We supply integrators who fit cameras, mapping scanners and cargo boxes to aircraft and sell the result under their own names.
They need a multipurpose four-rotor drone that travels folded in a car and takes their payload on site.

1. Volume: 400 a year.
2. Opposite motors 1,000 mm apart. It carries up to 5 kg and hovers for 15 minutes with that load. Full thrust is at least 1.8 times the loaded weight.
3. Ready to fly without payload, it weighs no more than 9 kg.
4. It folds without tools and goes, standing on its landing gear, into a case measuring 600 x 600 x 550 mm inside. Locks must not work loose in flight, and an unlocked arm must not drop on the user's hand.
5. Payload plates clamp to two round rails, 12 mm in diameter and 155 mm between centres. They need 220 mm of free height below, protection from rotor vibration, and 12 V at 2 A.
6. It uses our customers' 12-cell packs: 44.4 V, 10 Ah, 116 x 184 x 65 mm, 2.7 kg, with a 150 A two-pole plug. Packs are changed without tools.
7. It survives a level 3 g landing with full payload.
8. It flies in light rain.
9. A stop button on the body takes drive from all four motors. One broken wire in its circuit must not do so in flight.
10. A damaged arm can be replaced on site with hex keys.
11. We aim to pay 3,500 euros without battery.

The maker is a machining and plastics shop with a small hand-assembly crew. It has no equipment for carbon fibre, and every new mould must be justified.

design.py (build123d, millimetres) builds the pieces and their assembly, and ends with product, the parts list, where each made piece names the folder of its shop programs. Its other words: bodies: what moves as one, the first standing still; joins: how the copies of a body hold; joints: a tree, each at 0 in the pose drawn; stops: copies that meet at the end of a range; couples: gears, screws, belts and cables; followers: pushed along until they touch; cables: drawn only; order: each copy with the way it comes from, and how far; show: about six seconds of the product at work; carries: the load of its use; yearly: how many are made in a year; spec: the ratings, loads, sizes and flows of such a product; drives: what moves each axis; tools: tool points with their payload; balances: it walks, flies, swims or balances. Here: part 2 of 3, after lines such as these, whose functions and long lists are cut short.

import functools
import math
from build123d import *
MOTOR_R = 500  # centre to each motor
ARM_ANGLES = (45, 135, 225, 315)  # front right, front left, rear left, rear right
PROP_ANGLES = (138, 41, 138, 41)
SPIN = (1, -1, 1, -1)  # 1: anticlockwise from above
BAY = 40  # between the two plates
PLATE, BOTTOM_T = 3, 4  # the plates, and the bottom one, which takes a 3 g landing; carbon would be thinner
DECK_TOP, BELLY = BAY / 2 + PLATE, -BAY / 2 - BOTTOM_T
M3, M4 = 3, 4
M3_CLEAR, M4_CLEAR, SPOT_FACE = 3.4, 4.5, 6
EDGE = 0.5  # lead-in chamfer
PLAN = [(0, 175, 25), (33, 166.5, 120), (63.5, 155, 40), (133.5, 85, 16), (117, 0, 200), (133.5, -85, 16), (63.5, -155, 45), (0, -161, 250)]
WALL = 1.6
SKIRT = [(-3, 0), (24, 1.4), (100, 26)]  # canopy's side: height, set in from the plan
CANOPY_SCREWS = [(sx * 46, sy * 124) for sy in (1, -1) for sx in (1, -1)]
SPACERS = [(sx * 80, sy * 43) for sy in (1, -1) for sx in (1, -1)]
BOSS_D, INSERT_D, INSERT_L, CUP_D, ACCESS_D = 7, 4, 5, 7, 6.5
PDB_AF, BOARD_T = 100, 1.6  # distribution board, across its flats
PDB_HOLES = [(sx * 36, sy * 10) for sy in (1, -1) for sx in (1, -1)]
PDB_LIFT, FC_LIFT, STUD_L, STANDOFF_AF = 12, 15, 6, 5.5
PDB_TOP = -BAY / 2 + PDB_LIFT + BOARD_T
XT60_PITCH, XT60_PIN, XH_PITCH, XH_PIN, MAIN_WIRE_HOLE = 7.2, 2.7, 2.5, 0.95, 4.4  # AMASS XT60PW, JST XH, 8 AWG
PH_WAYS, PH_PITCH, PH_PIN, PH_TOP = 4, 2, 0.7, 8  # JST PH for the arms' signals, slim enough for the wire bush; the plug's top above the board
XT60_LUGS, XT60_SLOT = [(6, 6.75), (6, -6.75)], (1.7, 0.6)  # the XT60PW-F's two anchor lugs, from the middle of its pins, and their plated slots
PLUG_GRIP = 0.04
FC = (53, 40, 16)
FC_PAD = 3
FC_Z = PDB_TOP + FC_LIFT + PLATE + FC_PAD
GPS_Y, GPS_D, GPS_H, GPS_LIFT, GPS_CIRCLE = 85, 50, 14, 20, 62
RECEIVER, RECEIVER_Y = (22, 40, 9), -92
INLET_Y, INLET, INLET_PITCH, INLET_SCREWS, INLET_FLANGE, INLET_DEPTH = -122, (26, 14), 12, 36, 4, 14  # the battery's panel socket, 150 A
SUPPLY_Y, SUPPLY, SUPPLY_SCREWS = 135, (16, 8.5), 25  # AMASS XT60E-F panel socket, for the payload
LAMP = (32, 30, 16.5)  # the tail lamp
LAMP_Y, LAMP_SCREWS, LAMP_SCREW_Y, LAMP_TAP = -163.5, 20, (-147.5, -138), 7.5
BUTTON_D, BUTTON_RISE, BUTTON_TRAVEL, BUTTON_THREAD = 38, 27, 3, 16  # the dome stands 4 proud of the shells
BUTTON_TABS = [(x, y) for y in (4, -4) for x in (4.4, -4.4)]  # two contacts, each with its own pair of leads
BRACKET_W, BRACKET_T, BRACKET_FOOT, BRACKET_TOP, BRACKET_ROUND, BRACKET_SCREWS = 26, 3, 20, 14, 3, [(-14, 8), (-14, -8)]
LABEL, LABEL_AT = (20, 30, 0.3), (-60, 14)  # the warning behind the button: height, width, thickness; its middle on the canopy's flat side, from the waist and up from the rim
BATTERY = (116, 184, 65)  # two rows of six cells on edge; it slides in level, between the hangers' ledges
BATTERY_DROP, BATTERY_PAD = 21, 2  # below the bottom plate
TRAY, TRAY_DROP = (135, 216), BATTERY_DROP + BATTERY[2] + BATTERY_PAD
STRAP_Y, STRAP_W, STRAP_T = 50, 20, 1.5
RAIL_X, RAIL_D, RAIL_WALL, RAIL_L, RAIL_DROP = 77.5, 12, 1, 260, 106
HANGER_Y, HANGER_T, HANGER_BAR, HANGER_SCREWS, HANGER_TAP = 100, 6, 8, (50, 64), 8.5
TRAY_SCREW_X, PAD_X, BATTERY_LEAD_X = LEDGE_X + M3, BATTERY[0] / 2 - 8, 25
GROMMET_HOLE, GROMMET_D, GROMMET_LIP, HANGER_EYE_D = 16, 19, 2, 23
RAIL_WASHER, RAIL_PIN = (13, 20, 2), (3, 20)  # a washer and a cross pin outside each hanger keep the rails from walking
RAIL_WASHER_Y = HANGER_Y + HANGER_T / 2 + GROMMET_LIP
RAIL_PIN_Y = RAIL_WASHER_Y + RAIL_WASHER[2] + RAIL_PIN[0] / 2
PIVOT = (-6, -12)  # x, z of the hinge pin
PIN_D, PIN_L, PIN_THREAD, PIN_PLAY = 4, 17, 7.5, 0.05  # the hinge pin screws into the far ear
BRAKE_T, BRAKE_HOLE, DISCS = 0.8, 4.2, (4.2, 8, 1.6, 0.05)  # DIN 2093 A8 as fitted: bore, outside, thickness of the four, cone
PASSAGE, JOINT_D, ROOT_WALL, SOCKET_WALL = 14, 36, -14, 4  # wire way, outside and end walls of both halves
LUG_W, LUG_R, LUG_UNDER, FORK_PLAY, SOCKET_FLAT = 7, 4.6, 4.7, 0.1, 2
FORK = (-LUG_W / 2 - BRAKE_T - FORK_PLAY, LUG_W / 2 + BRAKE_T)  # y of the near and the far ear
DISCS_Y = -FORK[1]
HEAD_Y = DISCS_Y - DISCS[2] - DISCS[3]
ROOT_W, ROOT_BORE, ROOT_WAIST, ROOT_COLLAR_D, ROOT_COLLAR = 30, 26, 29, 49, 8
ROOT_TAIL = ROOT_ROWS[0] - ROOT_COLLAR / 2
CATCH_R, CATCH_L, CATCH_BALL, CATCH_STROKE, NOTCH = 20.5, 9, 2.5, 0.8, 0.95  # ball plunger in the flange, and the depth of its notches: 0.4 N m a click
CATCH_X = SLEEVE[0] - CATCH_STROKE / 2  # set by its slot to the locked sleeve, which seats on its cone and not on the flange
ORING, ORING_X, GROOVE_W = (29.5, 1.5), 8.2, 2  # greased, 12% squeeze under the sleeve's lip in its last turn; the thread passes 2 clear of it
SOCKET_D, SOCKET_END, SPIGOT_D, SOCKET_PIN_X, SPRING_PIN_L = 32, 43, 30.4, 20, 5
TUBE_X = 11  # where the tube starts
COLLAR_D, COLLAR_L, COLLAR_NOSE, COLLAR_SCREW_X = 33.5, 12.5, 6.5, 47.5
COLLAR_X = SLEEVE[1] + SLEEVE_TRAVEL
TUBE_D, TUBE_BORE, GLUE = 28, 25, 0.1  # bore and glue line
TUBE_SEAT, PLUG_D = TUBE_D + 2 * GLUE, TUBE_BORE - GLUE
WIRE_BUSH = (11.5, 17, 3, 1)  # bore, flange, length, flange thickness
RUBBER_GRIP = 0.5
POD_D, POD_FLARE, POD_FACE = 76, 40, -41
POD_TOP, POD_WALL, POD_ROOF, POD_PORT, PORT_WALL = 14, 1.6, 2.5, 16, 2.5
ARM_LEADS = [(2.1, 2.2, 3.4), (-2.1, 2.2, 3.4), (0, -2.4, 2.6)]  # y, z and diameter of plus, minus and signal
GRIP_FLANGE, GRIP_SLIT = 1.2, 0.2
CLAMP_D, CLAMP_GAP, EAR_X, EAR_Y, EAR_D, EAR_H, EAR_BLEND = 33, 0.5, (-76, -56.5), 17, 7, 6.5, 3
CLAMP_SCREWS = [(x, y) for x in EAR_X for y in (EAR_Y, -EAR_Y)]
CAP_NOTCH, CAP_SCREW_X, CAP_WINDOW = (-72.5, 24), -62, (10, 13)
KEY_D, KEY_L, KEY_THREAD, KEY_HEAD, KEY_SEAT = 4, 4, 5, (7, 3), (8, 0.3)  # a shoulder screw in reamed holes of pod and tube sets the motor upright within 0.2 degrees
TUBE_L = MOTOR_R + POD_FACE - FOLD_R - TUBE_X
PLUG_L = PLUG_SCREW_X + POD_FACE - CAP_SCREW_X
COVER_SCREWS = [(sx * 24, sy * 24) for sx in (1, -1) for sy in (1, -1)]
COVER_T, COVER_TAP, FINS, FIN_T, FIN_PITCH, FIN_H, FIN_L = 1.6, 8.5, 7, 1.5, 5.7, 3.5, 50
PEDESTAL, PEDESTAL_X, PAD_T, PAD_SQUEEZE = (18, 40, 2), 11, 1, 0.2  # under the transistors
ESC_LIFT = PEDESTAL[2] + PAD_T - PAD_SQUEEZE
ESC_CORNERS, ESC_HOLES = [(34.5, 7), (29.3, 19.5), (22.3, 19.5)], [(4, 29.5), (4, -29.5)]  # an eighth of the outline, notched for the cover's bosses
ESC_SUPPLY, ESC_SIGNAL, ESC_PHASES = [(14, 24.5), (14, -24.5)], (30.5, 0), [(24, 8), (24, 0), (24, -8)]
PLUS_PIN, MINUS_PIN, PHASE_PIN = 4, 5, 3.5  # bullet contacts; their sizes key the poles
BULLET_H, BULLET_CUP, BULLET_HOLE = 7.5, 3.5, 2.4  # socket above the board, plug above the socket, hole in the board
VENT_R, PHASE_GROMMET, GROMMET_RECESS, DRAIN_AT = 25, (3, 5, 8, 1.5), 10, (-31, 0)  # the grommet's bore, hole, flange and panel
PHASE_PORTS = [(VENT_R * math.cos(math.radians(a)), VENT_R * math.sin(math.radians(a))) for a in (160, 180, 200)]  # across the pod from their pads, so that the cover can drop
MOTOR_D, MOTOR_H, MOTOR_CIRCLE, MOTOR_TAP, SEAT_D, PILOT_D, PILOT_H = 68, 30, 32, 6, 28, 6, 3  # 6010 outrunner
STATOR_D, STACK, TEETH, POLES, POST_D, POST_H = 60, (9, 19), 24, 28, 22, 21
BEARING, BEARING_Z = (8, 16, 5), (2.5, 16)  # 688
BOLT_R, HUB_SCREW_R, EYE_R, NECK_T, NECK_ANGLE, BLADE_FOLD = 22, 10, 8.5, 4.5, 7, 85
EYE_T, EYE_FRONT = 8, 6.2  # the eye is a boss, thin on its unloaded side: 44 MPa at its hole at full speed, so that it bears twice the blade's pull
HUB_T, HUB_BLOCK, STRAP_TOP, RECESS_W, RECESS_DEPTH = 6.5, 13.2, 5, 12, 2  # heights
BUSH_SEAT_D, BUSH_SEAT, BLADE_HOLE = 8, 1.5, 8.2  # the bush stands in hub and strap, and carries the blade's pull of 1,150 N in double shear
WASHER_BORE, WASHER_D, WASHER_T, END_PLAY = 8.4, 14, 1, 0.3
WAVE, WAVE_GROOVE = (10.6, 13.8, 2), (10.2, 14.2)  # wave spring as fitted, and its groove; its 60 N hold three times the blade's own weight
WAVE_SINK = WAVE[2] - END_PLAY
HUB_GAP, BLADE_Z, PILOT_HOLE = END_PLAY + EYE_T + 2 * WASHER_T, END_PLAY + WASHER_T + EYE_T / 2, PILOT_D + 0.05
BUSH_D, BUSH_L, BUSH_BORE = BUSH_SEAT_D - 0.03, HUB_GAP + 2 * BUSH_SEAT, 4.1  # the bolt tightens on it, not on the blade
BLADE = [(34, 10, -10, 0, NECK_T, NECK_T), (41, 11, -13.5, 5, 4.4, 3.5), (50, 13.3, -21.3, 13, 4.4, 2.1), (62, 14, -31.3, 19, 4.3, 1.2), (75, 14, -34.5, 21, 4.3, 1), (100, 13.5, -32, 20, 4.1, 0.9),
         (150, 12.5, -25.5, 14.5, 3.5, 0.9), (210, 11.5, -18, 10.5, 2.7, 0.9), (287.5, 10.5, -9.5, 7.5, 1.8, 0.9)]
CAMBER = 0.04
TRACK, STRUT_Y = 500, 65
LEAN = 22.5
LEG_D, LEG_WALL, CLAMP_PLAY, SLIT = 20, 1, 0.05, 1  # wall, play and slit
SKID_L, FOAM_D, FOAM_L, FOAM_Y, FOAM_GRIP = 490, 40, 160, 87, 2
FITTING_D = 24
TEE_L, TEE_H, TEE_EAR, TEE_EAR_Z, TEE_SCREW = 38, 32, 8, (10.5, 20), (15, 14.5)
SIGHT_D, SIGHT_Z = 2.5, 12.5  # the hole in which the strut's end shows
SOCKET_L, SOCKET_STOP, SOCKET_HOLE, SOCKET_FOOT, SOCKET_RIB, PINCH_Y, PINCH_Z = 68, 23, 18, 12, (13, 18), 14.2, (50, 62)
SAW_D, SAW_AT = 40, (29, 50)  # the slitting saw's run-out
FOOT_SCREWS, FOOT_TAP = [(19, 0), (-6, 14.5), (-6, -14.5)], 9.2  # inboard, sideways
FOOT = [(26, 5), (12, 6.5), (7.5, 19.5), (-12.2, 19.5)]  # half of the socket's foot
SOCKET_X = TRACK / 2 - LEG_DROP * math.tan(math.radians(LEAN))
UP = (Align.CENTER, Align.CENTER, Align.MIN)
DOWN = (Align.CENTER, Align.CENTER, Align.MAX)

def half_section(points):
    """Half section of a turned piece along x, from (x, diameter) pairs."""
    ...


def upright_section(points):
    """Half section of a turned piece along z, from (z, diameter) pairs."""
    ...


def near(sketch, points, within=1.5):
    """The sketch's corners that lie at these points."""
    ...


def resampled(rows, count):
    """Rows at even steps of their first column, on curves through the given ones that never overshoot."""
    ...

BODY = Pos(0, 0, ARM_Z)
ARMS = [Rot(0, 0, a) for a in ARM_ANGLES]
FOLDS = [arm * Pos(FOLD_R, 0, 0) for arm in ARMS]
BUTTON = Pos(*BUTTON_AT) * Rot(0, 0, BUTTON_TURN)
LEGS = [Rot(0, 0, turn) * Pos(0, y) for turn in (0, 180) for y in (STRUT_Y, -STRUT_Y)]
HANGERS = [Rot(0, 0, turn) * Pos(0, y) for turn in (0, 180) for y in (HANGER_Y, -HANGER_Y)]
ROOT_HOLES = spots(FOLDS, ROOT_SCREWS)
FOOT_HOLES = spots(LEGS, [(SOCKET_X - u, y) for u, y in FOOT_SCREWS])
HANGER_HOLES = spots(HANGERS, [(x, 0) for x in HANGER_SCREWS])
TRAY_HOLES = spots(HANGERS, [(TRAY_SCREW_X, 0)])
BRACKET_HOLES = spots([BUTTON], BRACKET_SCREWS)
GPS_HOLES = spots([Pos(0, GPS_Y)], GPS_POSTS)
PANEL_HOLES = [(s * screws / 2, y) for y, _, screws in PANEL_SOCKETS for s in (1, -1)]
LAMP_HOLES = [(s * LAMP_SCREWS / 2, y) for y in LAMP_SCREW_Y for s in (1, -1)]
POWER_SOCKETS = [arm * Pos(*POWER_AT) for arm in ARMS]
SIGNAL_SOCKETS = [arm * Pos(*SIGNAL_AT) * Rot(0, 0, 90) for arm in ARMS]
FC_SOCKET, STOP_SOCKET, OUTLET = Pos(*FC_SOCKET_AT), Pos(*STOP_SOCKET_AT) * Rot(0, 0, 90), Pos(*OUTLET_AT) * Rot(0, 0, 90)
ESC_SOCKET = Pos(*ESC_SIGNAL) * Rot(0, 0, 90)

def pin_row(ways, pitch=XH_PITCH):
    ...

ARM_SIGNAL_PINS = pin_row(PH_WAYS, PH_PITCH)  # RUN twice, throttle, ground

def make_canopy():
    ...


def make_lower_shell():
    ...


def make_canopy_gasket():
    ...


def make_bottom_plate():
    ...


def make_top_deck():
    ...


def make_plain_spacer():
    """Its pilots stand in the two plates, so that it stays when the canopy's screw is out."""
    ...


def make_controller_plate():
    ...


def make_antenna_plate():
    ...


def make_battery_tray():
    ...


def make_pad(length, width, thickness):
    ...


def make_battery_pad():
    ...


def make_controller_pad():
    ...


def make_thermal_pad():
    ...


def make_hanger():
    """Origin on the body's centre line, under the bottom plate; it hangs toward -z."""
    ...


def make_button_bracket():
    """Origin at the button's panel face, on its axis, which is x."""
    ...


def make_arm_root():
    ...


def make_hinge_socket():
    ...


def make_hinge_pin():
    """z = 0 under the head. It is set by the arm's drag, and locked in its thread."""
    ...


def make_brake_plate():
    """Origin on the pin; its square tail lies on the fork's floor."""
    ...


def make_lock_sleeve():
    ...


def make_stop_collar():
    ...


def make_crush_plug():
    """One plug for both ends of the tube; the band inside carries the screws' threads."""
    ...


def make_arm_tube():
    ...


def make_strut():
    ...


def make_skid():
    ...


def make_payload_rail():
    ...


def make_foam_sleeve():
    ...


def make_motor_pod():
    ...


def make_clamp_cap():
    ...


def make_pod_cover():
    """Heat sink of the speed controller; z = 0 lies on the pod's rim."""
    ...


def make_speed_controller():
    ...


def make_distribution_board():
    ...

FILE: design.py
# ================================================================ propeller
def make_propeller_hub():
    with BuildPart() as hub:
        with BuildSketch() as outline:
            Circle(SEAT_D / 2)
            SlotCenterToCenter(2 * BOLT_R, 2 * EYE_R)
            fillet([v for v in outline.vertices() if 0 < abs(v.X) < SEAT_D / 2 - 1], 4.5)
        extrude(amount=HUB_T)
        with Locations((0, 0, HUB_T)):  # its corners stop the folded blades
            Box(2 * HUB_BLOCK, 2 * EYE_R, HUB_GAP, align=UP)
        with BuildSketch():
            Circle(PILOT_HOLE / 2)
            with GridLocations(2 * HUB_SCREW_R, 0, 2, 1):
                Circle(M3_CLEAR / 2)
            with GridLocations(2 * BOLT_R, 0, 2, 1):
                Circle(M4 / 2)
        extrude(amount=HUB_T + HUB_GAP, mode=Mode.SUBTRACT)
        with Locations([(s * BOLT_R, 0, HUB_T) for s in (1, -1)]):
            Cylinder(BUSH_SEAT_D / 2, BUSH_SEAT, align=DOWN, mode=Mode.SUBTRACT)
        with BuildSketch(Plane.XY.offset(HUB_T)):  # for the wave springs
            with GridLocations(2 * BOLT_R, 0, 2, 1):
                Circle(WAVE_GROOVE[1] / 2)
                Circle(WAVE_GROOVE[0] / 2, mode=Mode.SUBTRACT)
        extrude(amount=-WAVE_SINK, mode=Mode.SUBTRACT)
    return hub.part


def make_propeller_strap():
    with BuildPart() as strap:
        with BuildSketch():
            SlotCenterToCenter(2 * BOLT_R, 2 * EYE_R)
            Circle(PILOT_D / 2, mode=Mode.SUBTRACT)
            with GridLocations(2 * HUB_SCREW_R, 0, 2, 1):
                Circle(M3_CLEAR / 2, mode=Mode.SUBTRACT)
            with GridLocations(2 * BOLT_R, 0, 2, 1):
                Circle(M4_CLEAR / 2, mode=Mode.SUBTRACT)
        extrude(amount=STRAP_TOP)
        with BuildSketch(Plane.XY.offset(STRAP_TOP)):
            SlotCenterToCenter(2 * BOLT_R, RECESS_W)
        extrude(amount=-RECESS_DEPTH, mode=Mode.SUBTRACT)
        with GridLocations(2 * BOLT_R, 0, 2, 1):
            Cylinder(BUSH_SEAT_D / 2, BUSH_SEAT, align=UP, mode=Mode.SUBTRACT)
    return strap.part


def make_blade_bush():
    with BuildPart() as bush:
        revolve(upright_section([(0, BUSH_BORE), (0, BUSH_D - 0.4), (0.2, BUSH_D), (BUSH_L - 0.2, BUSH_D), (BUSH_L, BUSH_D - 0.4), (BUSH_L, BUSH_BORE)]), Axis.Z)
    return bush.part


def aerofoil(row, hand):
    """Points of a blade section from leading to trailing edge: upper face, mean line, lower face."""
    r, lead, trail, angle, thickness, edge = row
    shaped = (NECK_T - edge) / (NECK_T - BLADE[-1][5])  # 0 at the flat root, 1 on the wing
    lines = [[], [], []]
    for u in (0, 0.04, 0.14, 0.32, 0.55, 0.78, 1):
        y = lead + (trail - lead) * u
        z = y * math.tan(math.radians(angle)) + shaped * CAMBER * (lead - trail) * 4 * u * (1 - u)
        half = (edge + (thickness - edge) * 3.1 * u ** 0.65 * (1 - u)) / 2
        for line, side in zip(lines, (1, 0, -1)):
            line.append(Vector(r - BOLT_R, hand * y, z + side * half))
    return lines


def blade_rows():
    return resampled(BLADE, 33)


def make_blade(hand):
    """Origin at the bolt. hand: 1 turns anticlockwise from above."""
    sections = []
    for row in blade_rows():
        upper, _, lower = aerofoil(row, hand)
        steps = list(range(len(upper)))
        sections.append(Face(Wire([Edge.make_spline(upper, parameters=steps), Edge.make_line(upper[-1], lower[-1]), Edge.make_spline(lower[::-1], parameters=steps), Edge.make_line(lower[0], upper[0])])))
    neck, touch = (BLADE[0][0] - BOLT_R, BLADE[0][1]), (-EYE_R * math.sin(math.radians(NECK_ANGLE)), EYE_R * math.cos(math.radians(NECK_ANGLE)))
    with BuildPart() as blade:
        loft(sections)
        with BuildSketch():
            with BuildLine():
                Polyline(touch, neck, (neck[0], -neck[1]), (touch[0], -touch[1]))
                ThreePointArc((touch[0], -touch[1]), (-EYE_R, 0), touch)
            make_face()
        extrude(amount=NECK_T / 2, both=True)
        with BuildSketch():  # the eye
            with BuildLine():
                ThreePointArc((touch[0], -touch[1]), (-EYE_R, 0), touch)
                ThreePointArc(touch, (EYE_FRONT, 0), (touch[0], -touch[1]))
            make_face()
        extrude(amount=EYE_T / 2, both=True)
        Cylinder(BLADE_HOLE / 2, EYE_T, mode=Mode.SUBTRACT)
    return blade.part


def make_blade_ccw():
    return make_blade(1)


def make_blade_cw():
    return make_blade(-1)


# ================================================================ landing gear
def socket_base():
    """The strut socket's seat on the bottom plate; its z points into the socket."""
    return Plane(origin=(0, 0, 0), x_dir=(math.cos(math.radians(LEAN)), 0, -math.sin(math.radians(LEAN))), z_dir=(math.sin(math.radians(LEAN)), 0, math.cos(math.radians(LEAN))))


def make_strut_socket():
    """z runs down the strut from the bottom plate, x inboard."""
    with BuildPart() as socket:
        with BuildSketch(Plane.XY.offset(SOCKET_FOOT)) as foot:
            Polygon(*FOOT, *[(x, -y) for x, y in reversed(FOOT)], align=None)
            fillet(near(foot, [(FOOT[1][0], s * FOOT[1][1]) for s in (1, -1)]), 6.5)
            fillet(near(foot, [(x, s * y) for x, y in FOOT[:1] + FOOT[2:] for s in (1, -1)], 0.01), 4)
        extrude(amount=-2 * SOCKET_FOOT - 2)
        split(bisect_by=socket_base(), keep=Keep.TOP)
        with BuildSketch(Plane.XY.offset(SOCKET_FOOT)) as barrel:
            Circle(FITTING_D / 2)
            with Locations((0, SOCKET_RIB[1] / 2)):
                Rectangle(*SOCKET_RIB)
            fillet([v for v in barrel.vertices() if abs(abs(v.X) - SOCKET_RIB[0] / 2) < 0.01 and v.Y < FITTING_D / 2], 6.5)
        extrude(amount=SOCKET_L - SOCKET_FOOT)
        bore = LEG_D + CLAMP_PLAY
        revolve(upright_section([(-SOCKET_FOOT, 0), (-SOCKET_FOOT, SOCKET_HOLE), (SOCKET_STOP, SOCKET_HOLE), (SOCKET_STOP, bore), (SOCKET_L - EDGE, bore), (SOCKET_L, bore + 2 * EDGE), (SOCKET_L, 0)]), Axis.Z, mode=Mode.SUBTRACT)
        with BuildSketch(Plane.YZ):
            SlotCenterPoint((SAW_AT[0], SOCKET_L), SAW_AT, SAW_D)
        extrude(amount=SLIT / 2, both=True, mode=Mode.SUBTRACT)
        with Locations([Plane.YZ * Pos(PINCH_Y, z) for z in PINCH_Z]):
            Cylinder(M3 / 2, FITTING_D, align=UP, mode=Mode.SUBTRACT)
            Cylinder(M3_CLEAR / 2, FITTING_D, align=DOWN, mode=Mode.SUBTRACT)
            with Locations((0, 0, -SOCKET_RIB[0] / 2)):
                Cylinder(SPOT_FACE / 2, FITTING_D, align=DOWN, mode=Mode.SUBTRACT)
        with Locations([socket_base() * Pos(*p) for p in FOOT_SCREWS]):
            Cylinder(M4 / 2, FOOT_TAP, align=UP, mode=Mode.SUBTRACT)
    return socket.part


def make_tee_fitting():
    """The skid runs along y, the strut stands along z, x is inboard."""
    r, bore, (low, high) = FITTING_D / 2, LEG_D + CLAMP_PLAY, TEE_EAR_Z
    with BuildPart() as tee:
        with BuildSketch(Plane.XZ) as ends:
            Circle(r)
            Rectangle(2 * TEE_EAR, high, align=(Align.CENTER, Align.MIN))
            fillet([v for v in ends.vertices() if 1 < v.Y < high - 1], 3)
        extrude(amount=TEE_L / 2, both=True)
        Box(FITTING_D, FITTING_D, low, align=UP)
        with BuildSketch(Plane.XY.offset(low)) as waist:
            Circle(r)
            Rectangle(2 * TEE_EAR, TEE_L)
            fillet([v for v in waist.vertices() if 1 < abs(v.Y) < r], 3)
        extrude(amount=high - low)
        with Locations((0, 0, high)):
            Cylinder(r, TEE_H - high, align=UP)
        revolve(upright_section([(0, 0), (0, bore), (TEE_H - EDGE, bore), (TEE_H, bore + 2 * EDGE), (TEE_H, 0)]), Axis.Z, mode=Mode.SUBTRACT)
        Cylinder(bore / 2, TEE_L, rotation=(90, 0, 0), mode=Mode.SUBTRACT)
        Box(SLIT, TEE_L, TEE_H, align=UP, mode=Mode.SUBTRACT)
        with Locations([Plane.YZ * Pos(s * TEE_SCREW[0], TEE_SCREW[1]) for s in (1, -1)]):
            Cylinder(M4_CLEAR / 2, FITTING_D, align=UP, mode=Mode.SUBTRACT)
            Cylinder(M4 / 2, FITTING_D, align=DOWN, mode=Mode.SUBTRACT)
        with Locations(Plane.YZ * Pos(0, SIGHT_Z)):
            Cylinder(SIGHT_D / 2, FITTING_D, align=DOWN, mode=Mode.SUBTRACT)
    return tee.part


# ================================================================ bought: outrunner motor 6010, z = 0 on its mounting face
def make_motor_base():
    bore, outer, width = BEARING
    with BuildPart() as base:
        revolve(upright_section([(0, outer), (0, MOTOR_D - 4), (3, MOTOR_D - 4), (3, 38), (MOTOR_TAP, 38), (MOTOR_TAP, POST_D + 3), (STACK[0], POST_D + 3), (STACK[0], POST_D), (POST_H, POST_D), (POST_H, outer),
                                 (BEARING_Z[1], outer), (BEARING_Z[1], outer - 2), (BEARING_Z[0] + width, outer - 2), (BEARING_Z[0] + width, outer)]), Axis.Z)
        with BuildSketch():
            for a in range(0, 360, 90):
                SlotArc(CenterArc((0, 0), VENT_R, a - 22, 44), 9)
            with PolarLocations(MOTOR_CIRCLE / 2, 4, 45):
                Circle(M3 / 2)
        extrude(amount=MOTOR_TAP, mode=Mode.SUBTRACT)
    return base.part


def make_motor_stator():
    with BuildPart() as stator:
        with BuildSketch(Plane.XY.offset(STACK[0])):
            Circle(STATOR_D / 2)
            Circle(STATOR_D / 2 - 1.2, mode=Mode.SUBTRACT)
            with PolarLocations(STATOR_D / 2, TEETH, 180 / TEETH):
                Rectangle(4, 1.8, mode=Mode.SUBTRACT)
            with PolarLocations(24, TEETH):
                Rectangle(11, 2.2)
            Circle(19)
            with PolarLocations(14.8, 6):
                Circle(2, mode=Mode.SUBTRACT)
            Circle(POST_D / 2, mode=Mode.SUBTRACT)
        extrude(amount=STACK[1] - STACK[0])
    return stator.part


def make_motor_winding():
    height = STACK[1] - STACK[0]
    with BuildPart() as coil:
        with BuildSketch(Plane.YZ.offset(19.6)):
            with Locations((0, sum(STACK) / 2)):
                RectangleRounded(4.9, height + 4, 2)
                Rectangle(2.2, height, mode=Mode.SUBTRACT)
        extrude(amount=9)
    with BuildPart() as winding:
        with PolarLocations(0, TEETH):
            add(coil.part)
        revolve(upright_section([(STACK[0] - 2.6, 44), (STACK[0] - 2.6, 53), (STACK[0] - 1, 53), (STACK[0] - 1, 44)]), Axis.Z)  # the phases' links
    return winding.part


def make_motor_bell():
    """Cap, propeller seat and shaft."""
    bore, top = BEARING[0], MOTOR_H - PILOT_H
    with BuildPart() as bell:
        revolve(upright_section([(BEARING_Z[0], M4), (BEARING_Z[0], bore), (POST_H, bore), (POST_H, bore + 2.5), (22.5, bore + 2.5), (22.5, SEAT_D), (top - 1.6, SEAT_D), (top - 1.6, MOTOR_D - 7), (22, MOTOR_D - 3), (22, MOTOR_D),
                                 (top - 2.5, MOTOR_D), (top, MOTOR_D - 6), (top, SEAT_D), (MOTOR_H, SEAT_D), (MOTOR_H, PILOT_D), (MOTOR_H + 3.5, PILOT_D), (MOTOR_H + 4, PILOT_D - 1), (MOTOR_H + 4, 0), (9, 0), (9, M4)]), Axis.Z)
        with Locations((0, 0, 22)):
            with PolarLocations(MOTOR_D / 2, 12):  # cooling slots
                Box(9, 10, 1.6, align=UP, mode=Mode.SUBTRACT)
        with Locations([(s * HUB_SCREW_R, 0, MOTOR_H) for s in (1, -1)]):
            Cylinder(M3 / 2, 7.5, align=DOWN, mode=Mode.SUBTRACT)
    return bell.part


def make_motor_flux_ring():
    with BuildPart() as ring:
        with Locations((0, 0, 5)):
            Cylinder(MOTOR_D / 2, 17, align=UP)
            Cylinder(MOTOR_D / 2 - 1.5, 17, align=UP, mode=Mode.SUBTRACT)
    return ring.part


def make_motor_magnets():
    with BuildPart() as magnets:
        with BuildSketch(Plane.XY.offset(STACK[0] - 1)):
            Circle(MOTOR_D / 2 - 1.5)
            Circle(STATOR_D / 2 + 0.4, mode=Mode.SUBTRACT)
            with PolarLocations(STATOR_D / 2, POLES):
                Rectangle(4, 1.4, mode=Mode.SUBTRACT)
        extrude(amount=STACK[1] - STACK[0] + 2)
    return magnets.part


def make_motor_end_screw():
    with BuildPart() as screw:
        revolve(upright_section([(0.4, 0), (0.4, 7), (2, 7), (2, 10.5), (BEARING_Z[0], 10.5), (BEARING_Z[0], M4), (8, M4), (8, 0)]), Axis.Z)
    return screw.part


def make_ring(bore, outside, height):
    with BuildPart() as ring:
        Cylinder(outside / 2, height, align=UP)
        Cylinder(bore / 2, height, align=UP, mode=Mode.SUBTRACT)
    return ring.part


def make_bearing_inner():  # 688
    return make_ring(BEARING[0], 10.6, BEARING[2])


def make_bearing_outer():  # with balls and shields
    return make_ring(10.8, BEARING[1], BEARING[2])


# ================================================================ bought: fasteners and small parts
def make_screw(d, length, button=False):
    """ISO 4762 socket cap screw, or ISO 7380 button head."""
    key = {3: 2, 4: 2.5}[d] + 0.5 * (not button)
    head, high = (1.9 * d, 0.55 * d) if button else ({3: 5.5, 4: 7}[d], d)
    with BuildPart() as screw:
        with BuildSketch(Plane.XZ):
            with BuildLine():
                Polyline((0, high), (0, -length), (0.38 * d, -length), (d / 2, 0.12 * d - length), (d / 2, 0), (head / 2, 0), (head / 2, 0.08 * d if button else 0.9 * d))
                if button:
                    RadiusArc((head / 2, 0.08 * d), (0.42 * d, high), -d)
                    Line((0.42 * d, high), (0, high))
                else:
                    Polyline((head / 2, 0.9 * d), (head / 2 - 0.1 * d, high), (0, high))
            make_face()
        revolve(axis=Axis.Z)
        with BuildSketch(Plane.XY.offset(high)):
            RegularPolygon(key / 2, 6, major_radius=False)
        extrude(amount=-0.6 * high, mode=Mode.SUBTRACT)
    return screw.part


def make_lock_nut():  # ISO 10511 M3
    with BuildPart() as nut:
        with BuildSketch():
            RegularPolygon(STANDOFF_AF / 2, 6, major_radius=False)
        extrude(amount=2.4)
        Cylinder(2.6, 4, align=UP)
        Cylinder(M3 / 2, 4, align=UP, mode=Mode.SUBTRACT)
    return nut.part


def make_canopy_insert():  # heat-set
    with BuildPart() as insert:
        Cylinder(INSERT_D / 2, INSERT_L, align=DOWN)
        Cylinder(M3 / 2, INSERT_L, align=DOWN, mode=Mode.SUBTRACT)
    return insert.part


def make_standoff(length, stud=0):
    with BuildPart() as standoff:
        with BuildSketch():
            RegularPolygon(STANDOFF_AF / 2, 6, major_radius=False, rotation=30)
        extrude(amount=length)
        with Locations((0, 0, length)):
            Cylinder(M3 / 2, stud or length, align=DOWN, mode=Mode.SUBTRACT)
        if stud:
            Cylinder(M3 / 2, stud, align=DOWN)
    return standoff.part


def make_brake_springs():  # four nested DIN 2093 A8, as fitted
    bore, outside, thick, cone = DISCS
    with BuildPart() as stack:
        revolve(upright_section([(0, outside), (thick, outside), (thick + cone, bore), (cone, bore)]), Axis.Z)
    return stack.part


def make_key_screw():  # z = 0 at the shoulder's end
    (head, high), d = KEY_HEAD, KEY_D - 0.02
    with BuildPart() as screw:
        revolve(upright_section([(-KEY_THREAD, 0), (-KEY_THREAD, M3 - 0.7), (0.35 - KEY_THREAD, M3), (0, M3), (0, d - 0.4), (0.2, d), (KEY_L, d), (KEY_L, head), (KEY_L + high - 0.3, head), (KEY_L + high, head - 0.6), (KEY_L + high, 0)]), Axis.Z)
        with BuildSketch(Plane.XY.offset(KEY_L + high)):
            RegularPolygon(1, 6, major_radius=False)
        extrude(amount=-0.6 * high, mode=Mode.SUBTRACT)
    return screw.part


def make_spring_pin(d, length):  # ISO 8752
    with BuildPart() as pin:
        Cylinder(d / 2, length, align=DOWN)
        Cylinder(0.3 * d, length, align=DOWN, mode=Mode.SUBTRACT)
        Box(0.5, d, length, align=(Align.CENTER, Align.MAX, Align.MAX), mode=Mode.SUBTRACT)
    return pin.part


def make_o_ring():
    with BuildPart() as ring:
        Torus(sum(ORING) / 2, ORING[1] / 2)
    return ring.part


def make_catch_body():  # ball plunger M4
    with BuildPart() as body:
        revolve(upright_section([(0, CATCH_BALL), (0, 3.3), (-0.35, M4), (0.35 - CATCH_L, M4), (-CATCH_L, 3.3), (-CATCH_L, 0), (-6, 0), (-6, CATCH_BALL + 0.1), (-0.1, CATCH_BALL + 0.1), (-0.1, CATCH_BALL)]), Axis.Z)
        with Locations((0, 0, -CATCH_L)):
            Box(2 * M4, 0.6, 1.4, mode=Mode.SUBTRACT)
    return body.part


def make_catch_ball():
    with BuildPart() as ball:
        with Locations((0, 0, CATCH_STROKE - CATCH_BALL / 2)):
            Sphere(CATCH_BALL / 2)
    return ball.part


def make_wire_bush():
    bore, flange, length, lip = WIRE_BUSH
    with BuildPart() as bush:
        revolve(upright_section([(lip, bore + 1), (lip, flange), (0, flange), (0, PASSAGE + RUBBER_GRIP), (0.6 - length, PASSAGE + RUBBER_GRIP), (-length, PASSAGE - 0.6), (-length, bore), (lip - EDGE, bore)]), Axis.Z)
    return bush.part


def make_strain_relief(hole, barb=0):
    """Slit to each lead, so that it goes round the finished harness; pressed in, it grips them, and their pull seats its flange. x = 0 on the wall's face."""
    shank, end, flange = hole + RUBBER_GRIP, PORT_WALL + 0.5 + barb, hole + 2.5
    catch = [(PORT_WALL, hole + barb)] if barb else []
    with BuildPart() as relief:
        revolve(half_section([(-GRIP_FLANGE, 0), (-GRIP_FLANGE, flange), (0, flange), (0, shank), (PORT_WALL, shank), *catch, (end, hole - 0.6), (end, 0)]), Axis.X)
        with BuildSketch(Plane.YZ):
            for y, z, d in ARM_LEADS:
                with Locations((y, z)):
                    Circle(d / 2)
                    Rectangle(hole, GRIP_SLIT, rotation=math.degrees(math.atan2(z, y)), align=(Align.MIN, Align.CENTER))
        extrude(amount=end, both=True, mode=Mode.SUBTRACT)
    return relief.part


def make_phase_grommet():  # z = 0 on the pod's top
    bore, hole, flange, panel = PHASE_GROMMET
    with BuildPart() as grommet:
        with Locations((0, 0, panel / 2), (0, 0, -1.5 * panel)):
            Cylinder(flange / 2, panel)
        fillet(grommet.edges().filter_by(GeomType.CIRCLE), 0.5)
        Cylinder(hole / 2, panel, align=DOWN)
        Cylinder(bore / 2, 4 * panel, mode=Mode.SUBTRACT)
    return grommet.part


def make_rail_grommet():
    half = HANGER_T / 2
    with BuildPart() as grommet:
        revolve(upright_section([(-half - GROMMET_LIP, RAIL_D - RUBBER_GRIP), (-half - GROMMET_LIP, GROMMET_D - 2), (-half, GROMMET_D), (-half, GROMMET_HOLE + RUBBER_GRIP), (half, GROMMET_HOLE + RUBBER_GRIP), (half, GROMMET_D),
                                 (half + GROMMET_LIP, GROMMET_D - 2), (half + GROMMET_LIP, RAIL_D - RUBBER_GRIP)]), Axis.Z)
    return grommet.part


def make_skid_plug():
    bore = LEG_D - 2 * LEG_WALL
    with BuildPart() as plug:
        Cylinder(LEG_D / 2, 3, align=UP)
        fillet(plug.edges().group_by(Axis.Z)[-1], 1.2)
        Cylinder(bore / 2 - 1.2, 11, align=DOWN)
        with Locations([(0, 0, -2.4 * k) for k in range(1, 5)]):
            Cylinder(bore / 2 + 0.25, 0.9, align=UP)
        Cylinder(bore / 2 - 2.4, 11, align=DOWN, mode=Mode.SUBTRACT)
    return plug.part


# ================================================================ bought: electrics
def make_case(size, corner, edge=1):
    with BuildPart() as case:
        with BuildSketch():
            RectangleRounded(*size[:2], corner)
        extrude(amount=size[2])
        chamfer(case.edges().group_by(Axis.Z)[-1], edge)
    return case.part


def make_battery():
    with BuildPart() as pack:
        Box(*BATTERY, align=UP)
        fillet(pack.edges(), 3)
    return pack.part


def make_battery_strap():
    """z = 0 under the tray."""
    high = PLATE + BATTERY_PAD + BATTERY[2]
    with BuildPart() as strap:
        with BuildSketch(Plane.XZ):
            with Locations((0, high / 2)):
                RectangleRounded(BATTERY[0] + 2 * STRAP_T, high + 2 * STRAP_T, 2 + STRAP_T)
                RectangleRounded(BATTERY[0], high, 2, mode=Mode.SUBTRACT)
            with Locations((BATTERY[0] / 2 + STRAP_T, high / 2 + 4)):  # the lapped end
                Rectangle(2 * STRAP_T, high / 2)
        extrude(amount=STRAP_W / 2, both=True)
    return strap.part


def make_long_strap():
    """Round the pack from end to end, over the two cross straps. z = 0 under the tray."""
    high = PLATE + BATTERY_PAD + BATTERY[2]
    with BuildSketch(Plane.YZ) as inside:
        with Locations((0, high / 2)):
            RectangleRounded(BATTERY[1], high, 2)
            with GridLocations(2 * STRAP_Y, 0, 2, 1):
                RectangleRounded(STRAP_W + 4, high + 2 * STRAP_T, 1)
    with BuildPart() as strap:
        extrude(offset(inside.sketch, STRAP_T, mode=Mode.PRIVATE), STRAP_W / 2, both=True)
        extrude(inside.sketch, STRAP_W / 2, both=True, mode=Mode.SUBTRACT)
    return strap.part


def make_flight_controller():
    with BuildPart() as case:
        add(make_case(FC, 3))
        with Locations([(x, s * FC[1] / 2, 7) for x in (-16, 0, 16) for s in (1, -1)]):  # its sockets
            Box(12, 2, 4.5, mode=Mode.SUBTRACT)
    return case.part


def make_satellite_receiver():
    with BuildPart() as puck:
        Cylinder(GPS_D / 2, GPS_H, align=UP)
        fillet(puck.edges().group_by(Axis.Z)[-1], 6)
    return puck.part


def make_radio_receiver():
    with BuildPart() as receiver:
        add(make_case(RECEIVER, 2))
        with Locations([Pos(s * 6, RECEIVER[1] / 2 - 5, RECEIVER[2] - 2) * Rot(0, s * 45, 0) for s in (1, -1)]):  # two aerials, square to each other
            Cylinder(0.8, 45, align=UP)
    return receiver.part


def make_tail_lamp():
    """Its lens, at y = 0, looks toward -y."""
    with BuildPart() as lamp:
        with BuildSketch() as outline:
            Rectangle(*LAMP[:2], align=(Align.CENTER, Align.MIN))
            fillet(outline.vertices(), 3.5)
        extrude(amount=LAMP[2])
        with Locations([(x, y - LAMP_Y) for x, y in LAMP_HOLES]):
            Cylinder(M3 / 2, LAMP_TAP, align=UP, mode=Mode.SUBTRACT)
        chamfer(lamp.faces().sort_by(Axis.Z)[-1].outer_wire().edges(), 1)
    return lamp.part


def make_panel_socket(size, screws, pitch):  # for the battery, and AMASS XT60E-F
    with BuildPart() as socket:
        with BuildSketch():
            SlotCenterToCenter(screws - 3, size[1] + 3)
            with GridLocations(screws, 0, 2, 1):
                Circle(M3 / 2, mode=Mode.SUBTRACT)
        extrude(amount=INLET_FLANGE)
        with BuildSketch():
            RectangleRounded(*size, 2)
        extrude(amount=-INLET_DEPTH)
        with BuildSketch(Plane.XY.offset(-INLET_DEPTH)):
            RectangleRounded(size[0] - 2, size[1] - 2, 1.5)
        extrude(amount=11, mode=Mode.SUBTRACT)
        with Locations([(s * pitch / 2, 0, INLET_FLANGE) for s in (1, -1)]):  # solder cups
            Cylinder(0.27 * pitch, 6, align=UP)
    return socket.part


def make_battery_plug():
    with BuildPart() as plug:
        with BuildSketch():
            RectangleRounded(INLET[0] - 2 + PLUG_GRIP, INLET[1] - 2 + PLUG_GRIP, 1.5)
        extrude(amount=10.5)
        with BuildSketch():
            RectangleRounded(*INLET, 2)
        extrude(amount=-22)
    return plug.part


def xt60_section(x, width, high):
    """The plug's keyed outline across x: two corners are cut off."""
    with BuildSketch(Plane.YZ.offset(x)) as section:
        with Locations((0, 4.2)):
            Rectangle(width, high)
        chamfer(section.vertices().group_by(Axis.X)[0], 2.2)
    return section.sketch


def make_power_socket():  # AMASS XT60PW-F
    with BuildPart() as socket:
        extrude(xt60_section(2.15, 15.5, 8.4), 5.5)
        extrude(xt60_section(7.65, 13.8, 6.6), 7.7)
        with GridLocations(0, XT60_PITCH, 1, 2):
            with Locations((0, 0, -BOARD_T - 1)):
                Cylinder(XT60_PIN / 2 - 0.05, 8, align=UP)
            with Locations((1.2, 0, 4.2)):
                Box(2.4, 2, 2)
        with Locations([(x, y, 3) for x, y in XT60_LUGS]):
            Box(XT60_SLOT[0] - 0.5, XT60_SLOT[1] - 0.2, BOARD_T + 4, align=DOWN)
    return socket.part


def make_power_plug():  # AMASS XT60-M
    with BuildPart() as plug:
        extrude(xt60_section(8.2, 15.5, 8.2), 17)
        extrude(xt60_section(8.2, 13.8 - PLUG_GRIP, 6.6 - PLUG_GRIP), 7.15, mode=Mode.SUBTRACT)
    return plug.part


def make_bullet_socket(d):  # z = 0 on the board
    tail = BULLET_HOLE - 0.1
    with BuildPart() as socket:
        revolve(upright_section([(-BOARD_T - 0.5, 0), (-BOARD_T - 0.5, tail), (0, tail), (0, d + 1), (BULLET_H, d + 1), (BULLET_H, d + 0.5), (BULLET_H - 0.3, d), (0.6, d), (0.6, 0)]), Axis.Z)
    return socket.part


def make_bullet_plug(d):  # z = 0 on the board
    pin, top = d + PLUG_GRIP, BULLET_H + BULLET_CUP
    with BuildPart() as plug:
        revolve(upright_section([(1, d - 2), (1, d - 1), (1.5, pin), (BULLET_H, pin), (BULLET_H, d + 0.8), (top, d + 0.8), (top, d - 0.2), (BULLET_H + 0.8, d - 0.2), (BULLET_H + 0.8, 0), (BULLET_H - 1, 0), (BULLET_H - 1, d - 2)]), Axis.Z)
    return plug.part


def make_signal_socket(ways):  # JST XH header
    span = (ways - 1) * XH_PITCH
    with BuildPart() as socket:
        Box(span + 4.9, 5.75, 7, align=UP)
        with Locations((0, 0, 2)):
            Box(span + 3.3, 4.1, 5, align=UP, mode=Mode.SUBTRACT)
        with Locations(pin_row(ways)):
            Cylinder(XH_PIN / 2 - 0.05, BOARD_T + 1.4, align=DOWN)
    return socket.part


def make_signal_plug(ways):  # JST XHP housing
    span = (ways - 1) * XH_PITCH
    with BuildPart() as plug:
        with Locations((0, 0, 2)):
            Box(span + 3.3 + PLUG_GRIP, 4.1 + PLUG_GRIP, 7.5, align=UP)
        with Locations((0, 0, 8.5)):
            Box(span + 4.8, 4.1, 1, align=UP)
    return plug.part


def make_arm_socket():  # JST PH header
    span = (PH_WAYS - 1) * PH_PITCH
    with BuildPart() as socket:
        Box(span + 3.9, 4.5, 6, align=UP)
        with Locations((0, 0, 1.5)):
            Box(span + 2.7, 3.3, 4.5, align=UP, mode=Mode.SUBTRACT)
        with Locations(ARM_SIGNAL_PINS):
            Cylinder(PH_PIN / 2 - 0.05, BOARD_T + 1.4, align=DOWN)
    return socket.part


def make_arm_plug():  # JST PHR housing
    span = (PH_WAYS - 1) * PH_PITCH
    with BuildPart() as plug:
        with Locations((0, 0, 1.5)):
            Box(span + 2.7 + PLUG_GRIP, 3.3 + PLUG_GRIP, PH_TOP - 1.5, align=UP)
        with Locations((0, 0, PH_TOP - 1)):
            Box(span + 3.8, 3.3, 1, align=UP)
    return plug.part


def make_button_body():  # z = 0 on the panel's front
    with BuildPart() as body:
        revolve(upright_section([(5, 13.4), (5, 18), (4, 20), (0, 20), (0, BUTTON_THREAD), (-9.5, BUTTON_THREAD), (-9.5, 0), (0, 0), (0, 13.4)]), Axis.Z)
    return body.part


def make_button_head():
    with BuildPart() as head:
        with BuildSketch(Plane.XZ):
            with BuildLine():
                Polyline((0, BUTTON_RISE), (0, 4.2), (6.55, 4.2), (6.55, 14), (BUTTON_D / 2, 14), (BUTTON_D / 2, BUTTON_RISE - 3.5))
                TangentArc((0, BUTTON_RISE), (BUTTON_D / 2, BUTTON_RISE - 3.5), tangent=(1, 0))
            make_face()
        revolve(axis=Axis.Z)
        fillet(head.edges().filter_by(GeomType.CIRCLE).filter_by(lambda e: abs(e.radius - BUTTON_D / 2) < 0.01), 1.5)
    return head.part


def make_button_nut():
    with BuildPart() as nut:
        with BuildSketch(Plane.XY.offset(-BRACKET_T)):
            Circle(10)
            with PolarLocations(10, 12):
                Circle(1, mode=Mode.SUBTRACT)
            Circle(BUTTON_THREAD / 2, mode=Mode.SUBTRACT)
        extrude(amount=-4)
    return nut.part


def make_button_contacts():
    with BuildPart() as contacts:
        with BuildSketch(Plane.XY.offset(-9.5)):
            RectangleRounded(18, 18, 2)
        extrude(amount=-18.5)
        with Locations([(x, y, -28) for x, y in BUTTON_TABS]):  # solder tabs
            Box(2.8, 0.5, 6, align=DOWN)
    return contacts.part


# ================================================================ assembly
FLIP, ALONG, ACROSS = Rot(180, 0, 0), Rot(0, 90, 0), Rot(90, 0, 0)  # z turned to -z, +x, -y
FOLD_AT = [BODY * fold for fold in FOLDS]
POD_AT = [BODY * arm * Pos(MOTOR_R, 0, 0) for arm in ARMS]
COVER_AT = [pod * Pos(0, 0, -CLAMP_D / 2) for pod in POD_AT]
ESC_AT = [cover * Pos(0, 0, ESC_LIFT + BOARD_T) for cover in COVER_AT]
HINGE_AT = [fold * Pos(PIVOT[0], 0, PIVOT[1]) for fold in FOLD_AT]
MOTOR_AT = [pod * Pos(0, 0, POD_TOP) for pod in POD_AT]
ROTOR_AT = [motor * Rot(0, 0, p - a) for motor, p, a in zip(MOTOR_AT, PROP_ANGLES, ARM_ANGLES)]
HUB_AT = [rotor * Pos(0, 0, MOTOR_H) for rotor in ROTOR_AT]
BOLT_AT = [hub * Rot(0, 0, turn) * Pos(BOLT_R, 0, HUB_T) for hub in HUB_AT for turn in (0, 180)]

UNDERSIDE, FLOOR, DECK = BODY * Pos(0, 0, BELLY), BODY * Pos(0, 0, -BAY / 2), BODY * Pos(0, 0, DECK_TOP)
BOARD_TOP = BODY * Pos(0, 0, PDB_TOP)
TRAY_AT = UNDERSIDE * Pos(0, 0, -TRAY_DROP)
BUTTON_FACE = BODY * BUTTON * ALONG
SIDE_TURN = math.degrees(math.atan2(PLAN[5][0] - PLAN[4][0], PLAN[4][1] - PLAN[5][1]))  # the canopy's flat side behind the button
SIDE_LEAN = math.degrees(math.atan2(SKIRT[1][1] - SKIRT[0][1], SKIRT[1][0] - SKIRT[0][0]))
LABEL_FACE = BODY * Pos(*PLAN[4][:2], SKIRT[0][0]) * Rot(0, 0, SIDE_TURN) * Rot(0, -SIDE_LEAN, 0) * Pos(0, *LABEL_AT) * ALONG
SOCKET_AT = [UNDERSIDE * leg * Pos(SOCKET_X, 0, 0) * Rot(0, 180 - LEAN, 0) for leg in LEGS]
TEE_AT = [leg * Pos(TRACK / 2, 0, FOAM_D / 2) * Rot(0, -LEAN, 0) * Rot(0, 0, 180) for leg in LEGS]
RAIL_ENDS = [UNDERSIDE * Pos(s * RAIL_X, 0, -RAIL_DROP) * Rot(0, 0, turn) for s in (1, -1) for turn in (0, 180)]
SKID_AT = [Pos(s * TRACK / 2, 0, FOAM_D / 2) for s in (1, -1)]
SKID_ENDS = [skid * Rot(turn, 0, 0) for skid in SKID_AT for turn in (-90, 90)]

if __name__ == "__main__":
    screw = functools.cache(make_screw)
    root, hinge_socket, sleeve, collar, plug, tube = make_arm_root(), make_hinge_socket(), make_lock_sleeve(), make_stop_collar(), make_crush_plug(), make_arm_tube()
    wire_bush, hinge_pin, spring_pin, o_ring, catch_body, catch_ball = make_wire_bush(), make_hinge_pin(), make_spring_pin(PIN_D, SPRING_PIN_L), make_o_ring(), make_catch_body(), make_catch_ball()
    strain_relief, pod, cap, cover, esc, thermal_pad = make_strain_relief(POD_PORT, 1.5), make_motor_pod(), make_clamp_cap(), make_pod_cover(), make_speed_controller(), make_thermal_pad()
    base, stator, winding, bell, flux_ring, magnets = make_motor_base(), make_motor_stator(), make_motor_winding(), make_motor_bell(), make_motor_flux_ring(), make_motor_magnets()
    end_screw, inner_ring, outer_ring = make_motor_end_screw(), make_bearing_inner(), make_bearing_outer()
    root_grip, phase_grommet, washer, wave_spring = make_strain_relief(ROOT_BORE), make_phase_grommet(), make_ring(WASHER_BORE, WASHER_D, WASHER_T), make_ring(*WAVE)
    hub, strap, bush, blade_ccw, blade_cw = make_propeller_hub(), make_propeller_strap(), make_blade_bush(), make_blade_ccw(), make_blade_cw()
    strut_socket, strut, tee, skid, foam, skid_plug = make_strut_socket(), make_strut(), make_tee_fitting(), make_skid(), make_foam_sleeve(), make_skid_plug()
    hanger, grommet, rail, battery_pad, battery_strap = make_hanger(), make_rail_grommet(), make_payload_rail(), make_battery_pad(), make_battery_strap()
    spacer, tube_spacer, post, insert, lock_nut = make_ring(M3, 6, BAY), make_plain_spacer(), make_ring(M3, 6, GPS_LIFT), make_canopy_insert(), make_lock_nut()
    low_standoff, high_standoff = make_standoff(PDB_LIFT), make_standoff(FC_LIFT, STUD_L)
    power_socket, power_plug, signal_socket, signal_plug = make_power_socket(), make_power_plug(), make_arm_socket(), make_arm_plug()
    brake_plate, brake_springs, key_screw, rail_washer, rail_pin = make_brake_plate(), make_brake_springs(), make_key_screw(), make_ring(*RAIL_WASHER), make_spring_pin(*RAIL_PIN)
    bullet_socket, bullet_plug = functools.cache(make_bullet_socket), functools.cache(make_bullet_plug)

    assembly = Compound(children=[
        UNDERSIDE * make_bottom_plate(),  # Bottom plate-1
        DECK * Pos(0, 0, -PLATE) * make_top_deck(),  # Top deck-1
        BODY * make_canopy(),  # Canopy-1
        LABEL_FACE * make_pad(*LABEL),  # Warning label-1
        BODY * make_lower_shell(),  # Lower shell-1
        DECK * make_canopy_gasket(),  # Canopy gasket-1
        *[FLOOR * Pos(*p) * spacer for p in SPACERS],  # Threaded spacer
        *[FLOOR * Pos(*p) * tube_spacer for p in CANOPY_SCREWS],  # Plain spacer
        *[DECK * Pos(*p) * FLIP * insert for p in CANOPY_SCREWS],  # Canopy insert
        *[UNDERSIDE * Pos(*p, -WALL) * FLIP * screw(M3, 55) for p in CANOPY_SCREWS],  # Canopy screw
        *[UNDERSIDE * Pos(*p, -WALL) * FLIP * screw(M3, 12) for p in SPACERS],  # Shell screw
        *[UNDERSIDE * Pos(*p) * FLIP * screw(M3, 10, True) for p in ROOT_HOLES],  # Root screw
        *[DECK * Pos(*p) * screw(M3, 8, True) for p in ROOT_HOLES + SPACERS],  # Deck screw

        *[at * root for at in FOLD_AT],  # Arm root
        *[at * Pos(CATCH_X, CATCH_R, 0) * ALONG * catch_body for at in FOLD_AT],  # Catch body
        *[at * Pos(CATCH_X, CATCH_R, 0) * ALONG * catch_ball for at in FOLD_AT],  # Catch ball
        *[at * Pos(0, HEAD_Y, 0) * ACROSS * hinge_pin for at in HINGE_AT],  # Hinge pin
        *[at * Pos(0, DISCS_Y, 0) * ACROSS * brake_springs for at in HINGE_AT],  # Brake spring
        *[at * Pos(0, y, 0) * ACROSS * brake_plate for at in HINGE_AT for y in (-LUG_W / 2, FORK[1])],  # Brake plate
        *[at * hinge_socket for at in FOLD_AT],  # Hinge socket
        *[at * Pos(ORING_X, 0, 0) * ALONG * o_ring for at in FOLD_AT],  # Sleeve O-ring
        *[at * sleeve for at in FOLD_AT],  # Lock sleeve
        *[at * Pos(TUBE_X, 0, 0) * tube for at in FOLD_AT],  # Arm tube
        *[at * Pos(TUBE_X + x, 0, 0) * plug for at in FOLD_AT for x in (0, TUBE_L - PLUG_L)],  # Crush plug
        *[at * Pos(ROOT_TAIL, 0, 0) * root_grip for at in FOLD_AT],  # Root grip
        *[at * Pos(SOCKET_WALL, 0, 0) * ALONG * wire_bush for at in FOLD_AT],  # Wire bush
        *[at * Pos(SOCKET_PIN_X, 0, SOCKET_D / 2 - 0.3) * spring_pin for at in FOLD_AT],  # Tube pin
        *[at * Pos(COLLAR_X, 0, 0) * collar for at in FOLD_AT],  # Stop collar
        *[at * Pos(COLLAR_SCREW_X, 0, SPIGOT_D / 2) * screw(M3, 8, True) for at in FOLD_AT],  # Collar screw

        *[at * pod for at in POD_AT],  # Motor pod
        *[at * cap for at in POD_AT],  # Clamp cap
        *[at * Pos(POD_FACE + PORT_WALL, 0, 0) * Rot(0, 0, 180) * strain_relief for at in POD_AT],  # Cable grip
        *[at * Pos(*p) * phase_grommet for at in MOTOR_AT for p in PHASE_PORTS],  # Phase grommet
        *[at * Pos(*p, -EAR_H) * FLIP * screw(M3, 12) for at in POD_AT for p in CLAMP_SCREWS],  # Clamp screw
        *[at * Pos(CAP_SCREW_X, 0, TUBE_D / 2) * screw(M3, 6, True) for at in POD_AT],  # Locating screw
        *[at * Pos(CAP_SCREW_X, 0, -PLUG_D / 2) * FLIP * key_screw for at in POD_AT],  # Key screw
        *[at * cover for at in COVER_AT],  # Pod cover
        *[at * Pos(*p, -COVER_T) * FLIP * screw(M3, 8, True) for at in COVER_AT for p in COVER_SCREWS],  # Cover screw
        *[at * Pos(PEDESTAL_X, 0, PEDESTAL[2]) * thermal_pad for at in COVER_AT],  # Thermal pad
        *[at * Pos(0, 0, ESC_LIFT) * esc for at in COVER_AT],  # Speed controller
        *[at * Pos(*p) * screw(M3, 6, True) for at in ESC_AT for p in ESC_HOLES],  # Board screw
        *[at * Pos(*ESC_SUPPLY[0]) * bullet_socket(PLUS_PIN) for at in ESC_AT],  # Plus socket
        *[at * Pos(*ESC_SUPPLY[0]) * bullet_plug(PLUS_PIN) for at in ESC_AT],  # Plus plug
        *[at * Pos(*ESC_SUPPLY[1]) * bullet_socket(MINUS_PIN) for at in ESC_AT],  # Minus socket
        *[at * Pos(*ESC_SUPPLY[1]) * bullet_plug(MINUS_PIN) for at in ESC_AT],  # Minus plug
        *[at * Pos(*p) * bullet_socket(PHASE_PIN) for at in ESC_AT for p in ESC_PHASES],  # Phase socket
        *[at * Pos(*p) * bullet_plug(PHASE_PIN) for at in ESC_AT for p in ESC_PHASES],  # Phase plug
        *[at * ESC_SOCKET * signal_socket for at in ESC_AT],  # Throttle socket
        *[at * ESC_SOCKET * signal_plug for at in ESC_AT],  # Throttle plug

        *[at * Rot(0, 0, a) * Pos(MOTOR_CIRCLE / 2, 0, -POD_ROOF) * FLIP * screw(M3, 8) for at in MOTOR_AT for a in range(45, 360, 90)],  # Motor screw
        *[at * base for at in MOTOR_AT],  # Motor base
        *[at * stator for at in MOTOR_AT],  # Motor stator
        *[at * winding for at in MOTOR_AT],  # Motor winding
        *[at * Pos(0, 0, z) * outer_ring for at in MOTOR_AT for z in BEARING_Z],  # Motor bearing outer ring
        *[at * Pos(0, 0, z) * inner_ring for at in ROTOR_AT for z in BEARING_Z],  # Motor bearing inner ring
        *[at * bell for at in ROTOR_AT],  # Motor bell
        *[at * flux_ring for at in ROTOR_AT],  # Motor flux ring
        *[at * magnets for at in ROTOR_AT],  # Motor magnets
        *[at * end_screw for at in ROTOR_AT],  # Motor end screw

        *[at * hub for at in HUB_AT],  # Propeller hub
        *[at * Pos(0, 0, HUB_T + HUB_GAP) * strap for at in HUB_AT],  # Propeller strap
        *[at * Pos(s * HUB_SCREW_R, 0, HUB_T + HUB_GAP + STRAP_TOP - RECESS_DEPTH) * screw(M3, 25) for at in HUB_AT for s in (1, -1)],  # Hub screw
        *[at * Pos(0, 0, -BUSH_SEAT) * bush for at in BOLT_AT],  # Blade bush
        *[at * Pos(0, 0, -WAVE_SINK) * wave_spring for at in BOLT_AT],  # Wave spring
        *[at * Pos(0, 0, z) * washer for at in BOLT_AT for z in (END_PLAY, HUB_GAP - WASHER_T)],  # Blade washer
        *[at * Pos(0, 0, HUB_GAP + STRAP_TOP - RECESS_DEPTH) * screw(M4, 20, True) for at in BOLT_AT],  # Blade bolt
        *[at * Pos(0, 0, BLADE_Z) * blade_ccw for k, at in enumerate(BOLT_AT) if SPIN[k // 2] > 0],  # Blade CCW
        *[at * Pos(0, 0, BLADE_Z) * blade_cw for k, at in enumerate(BOLT_AT) if SPIN[k // 2] < 0],  # Blade CW

        *[at * strut_socket for at in SOCKET_AT],  # Strut socket
        *[FLOOR * Pos(*p) * screw(M4, 10, True) for p in FOOT_HOLES],  # Socket screw
        *[at * Pos(-SOCKET_RIB[0] / 2, PINCH_Y, z) * Rot(0, -90, 0) * screw(M3, 12) for at in SOCKET_AT for z in PINCH_Z],  # Pinch screw
        *[at * Pos(0, 0, SOCKET_STOP) * strut for at in SOCKET_AT],  # Strut
        *[at * tee for at in TEE_AT],  # Tee fitting
        *[at * Pos(TEE_EAR, s * TEE_SCREW[0], TEE_SCREW[1]) * ALONG * screw(M4, 16) for at in TEE_AT for s in (1, -1)],  # Tee screw
        *[at * Pos(0, SKID_L / 2, 0) * ACROSS * skid for at in SKID_AT],  # Skid
        *[at * Pos(0, 0, FOAM_Y) * foam for at in SKID_ENDS],  # Foam sleeve
        *[at * Pos(0, 0, SKID_L / 2) * skid_plug for at in SKID_ENDS],  # Skid plug

        *[UNDERSIDE * at * hanger for at in HANGERS],  # Hanger
        *[FLOOR * Pos(*p) * screw(M3, 10, True) for p in HANGER_HOLES],  # Hanger screw
        TRAY_AT * Pos(0, 0, -PLATE) * make_battery_tray(),  # Battery tray-1
        *[TRAY_AT * Pos(*p, -PLATE) * FLIP * screw(M3, 8, True) for p in TRAY_HOLES],  # Tray screw
        *[TRAY_AT * Pos(x, 0, 0) * battery_pad for x in (PAD_X, 0, -PAD_X)],  # Battery pad
        *[UNDERSIDE * at * Pos(RAIL_X, 0, -RAIL_DROP) * ACROSS * grommet for at in HANGERS],  # Rail grommet
        *[UNDERSIDE * Pos(s * RAIL_X, RAIL_L / 2, -RAIL_DROP) * ACROSS * rail for s in (1, -1)],  # Payload rail
        *[at * Pos(0, -RAIL_WASHER_Y, 0) * ACROSS * rail_washer for at in RAIL_ENDS],  # Rail washer
        *[at * Pos(0, -RAIL_PIN_Y, RAIL_PIN[1] / 2) * rail_pin for at in RAIL_ENDS],  # Rail pin
        TRAY_AT * Pos(0, 0, BATTERY_PAD) * make_battery(),  # Battery-1
        *[TRAY_AT * Pos(0, s * STRAP_Y, -PLATE) * battery_strap for s in (1, -1)],  # Battery strap
        TRAY_AT * Pos(0, 0, -PLATE) * make_long_strap(),  # Long strap-1
        FLOOR * Pos(0, INLET_Y, 0) * make_panel_socket(INLET, INLET_SCREWS, INLET_PITCH),  # Battery socket-1
        FLOOR * Pos(0, SUPPLY_Y, 0) * make_panel_socket(SUPPLY, SUPPLY_SCREWS, XT60_PITCH),  # Payload outlet-1
        *[UNDERSIDE * Pos(*p) * FLIP * screw(M3, 8, True) for p in PANEL_HOLES],  # Panel screw
        FLOOR * Pos(0, INLET_Y, -INLET_DEPTH) * make_battery_plug(),  # Battery plug-1
        FLOOR * Pos(0, LAMP_Y, 0) * make_tail_lamp(),  # Tail lamp-1
        *[UNDERSIDE * Pos(*p) * FLIP * screw(M3, 10, True) for p in PDB_HOLES + LAMP_HOLES],  # Floor screw

        BODY * BUTTON * make_button_bracket(),  # Button bracket-1
        *[UNDERSIDE * Pos(*p) * FLIP * screw(M3, 12, True) for p in BRACKET_HOLES],  # Bracket screw
        *[FLOOR * Pos(*p, BRACKET_T) * lock_nut for p in BRACKET_HOLES],  # Bracket nut
        BUTTON_FACE * make_button_body(),  # Stop button body-1
        BUTTON_FACE * make_button_head(),  # Stop button head-1
        BUTTON_FACE * make_button_nut(),  # Stop button nut-1
        BUTTON_FACE * make_button_contacts(),  # Stop button contacts-1

        *[FLOOR * Pos(*p) * low_standoff for p in PDB_HOLES],  # Board standoff
        BOARD_TOP * Pos(0, 0, -BOARD_T) * make_distribution_board(),  # Distribution board-1
        *[BOARD_TOP * at * power_socket for at in POWER_SOCKETS],  # Power socket
        *[BOARD_TOP * at * power_plug for at in POWER_SOCKETS],  # Power plug
        *[BOARD_TOP * at * signal_socket for at in SIGNAL_SOCKETS],  # Signal socket
        *[BOARD_TOP * at * signal_plug for at in SIGNAL_SOCKETS],  # Signal plug
        BOARD_TOP * FC_SOCKET * make_signal_socket(8),  # Controller socket-1
        BOARD_TOP * FC_SOCKET * make_signal_plug(8),  # Controller plug-1
        BOARD_TOP * STOP_SOCKET * make_signal_socket(4),  # Stop socket-1
        BOARD_TOP * STOP_SOCKET * make_signal_plug(4),  # Stop plug-1
        BOARD_TOP * OUTLET * make_signal_socket(2),  # Payload socket-1
        BOARD_TOP * OUTLET * make_signal_plug(2),  # Payload plug-1
        *[BOARD_TOP * Pos(*p) * high_standoff for p in PDB_HOLES],  # Controller standoff
        BOARD_TOP * Pos(0, 0, FC_LIFT) * make_controller_plate(),  # Controller plate-1
        *[BOARD_TOP * Pos(*p, FC_LIFT + PLATE) * screw(M3, 8, True) for p in PDB_HOLES],  # Controller screw
        BODY * Pos(0, 0, FC_Z - FC_PAD) * make_controller_pad(),  # Controller pad-1
        BODY * Pos(0, 0, FC_Z) * make_flight_controller(),  # Flight controller-1
        *[DECK * Pos(*p) * post for p in GPS_HOLES],  # Antenna post
        DECK * Pos(0, GPS_Y, GPS_LIFT) * make_antenna_plate(),  # Antenna plate-1
        *[DECK * Pos(*p) * end * screw(M3, 8, True) for end in (Pos(0, 0, -PLATE) * FLIP, Pos(0, 0, GPS_LIFT + PLATE)) for p in GPS_HOLES],  # Post screw
        DECK * Pos(0, GPS_Y, GPS_LIFT + PLATE) * make_satellite_receiver(),  # Satellite receiver-1
        DECK * Pos(0, RECEIVER_Y, 0) * make_radio_receiver(),  # Radio receiver-1
    ])


# ================================================================ product
def copies(name, count, group=0):
    """The names of the group-th lot of count copies."""
    return [f"{name}-{group * count + i + 1}" for i in range(count)]


def point(place, x=0, y=0, z=0):
    return [round(v, 2) for v in (place * Pos(x, y, z)).position]


def way(place, x=0, y=0, z=0):
    return [round(v, 5) + 0.0 for v in ((place * Pos(x, y, z)).position - place.position).normalized()]


def made(name, material, finish, **more):
    return {name: {"folder": name.lower().replace(" ", "_"), "material": material, "finish": finish, **more}}


def bought(name, what, material, finish, grams, **more):
    return {name: {"bought": what, "material": material, "finish": finish, "grams": grams, **more}}
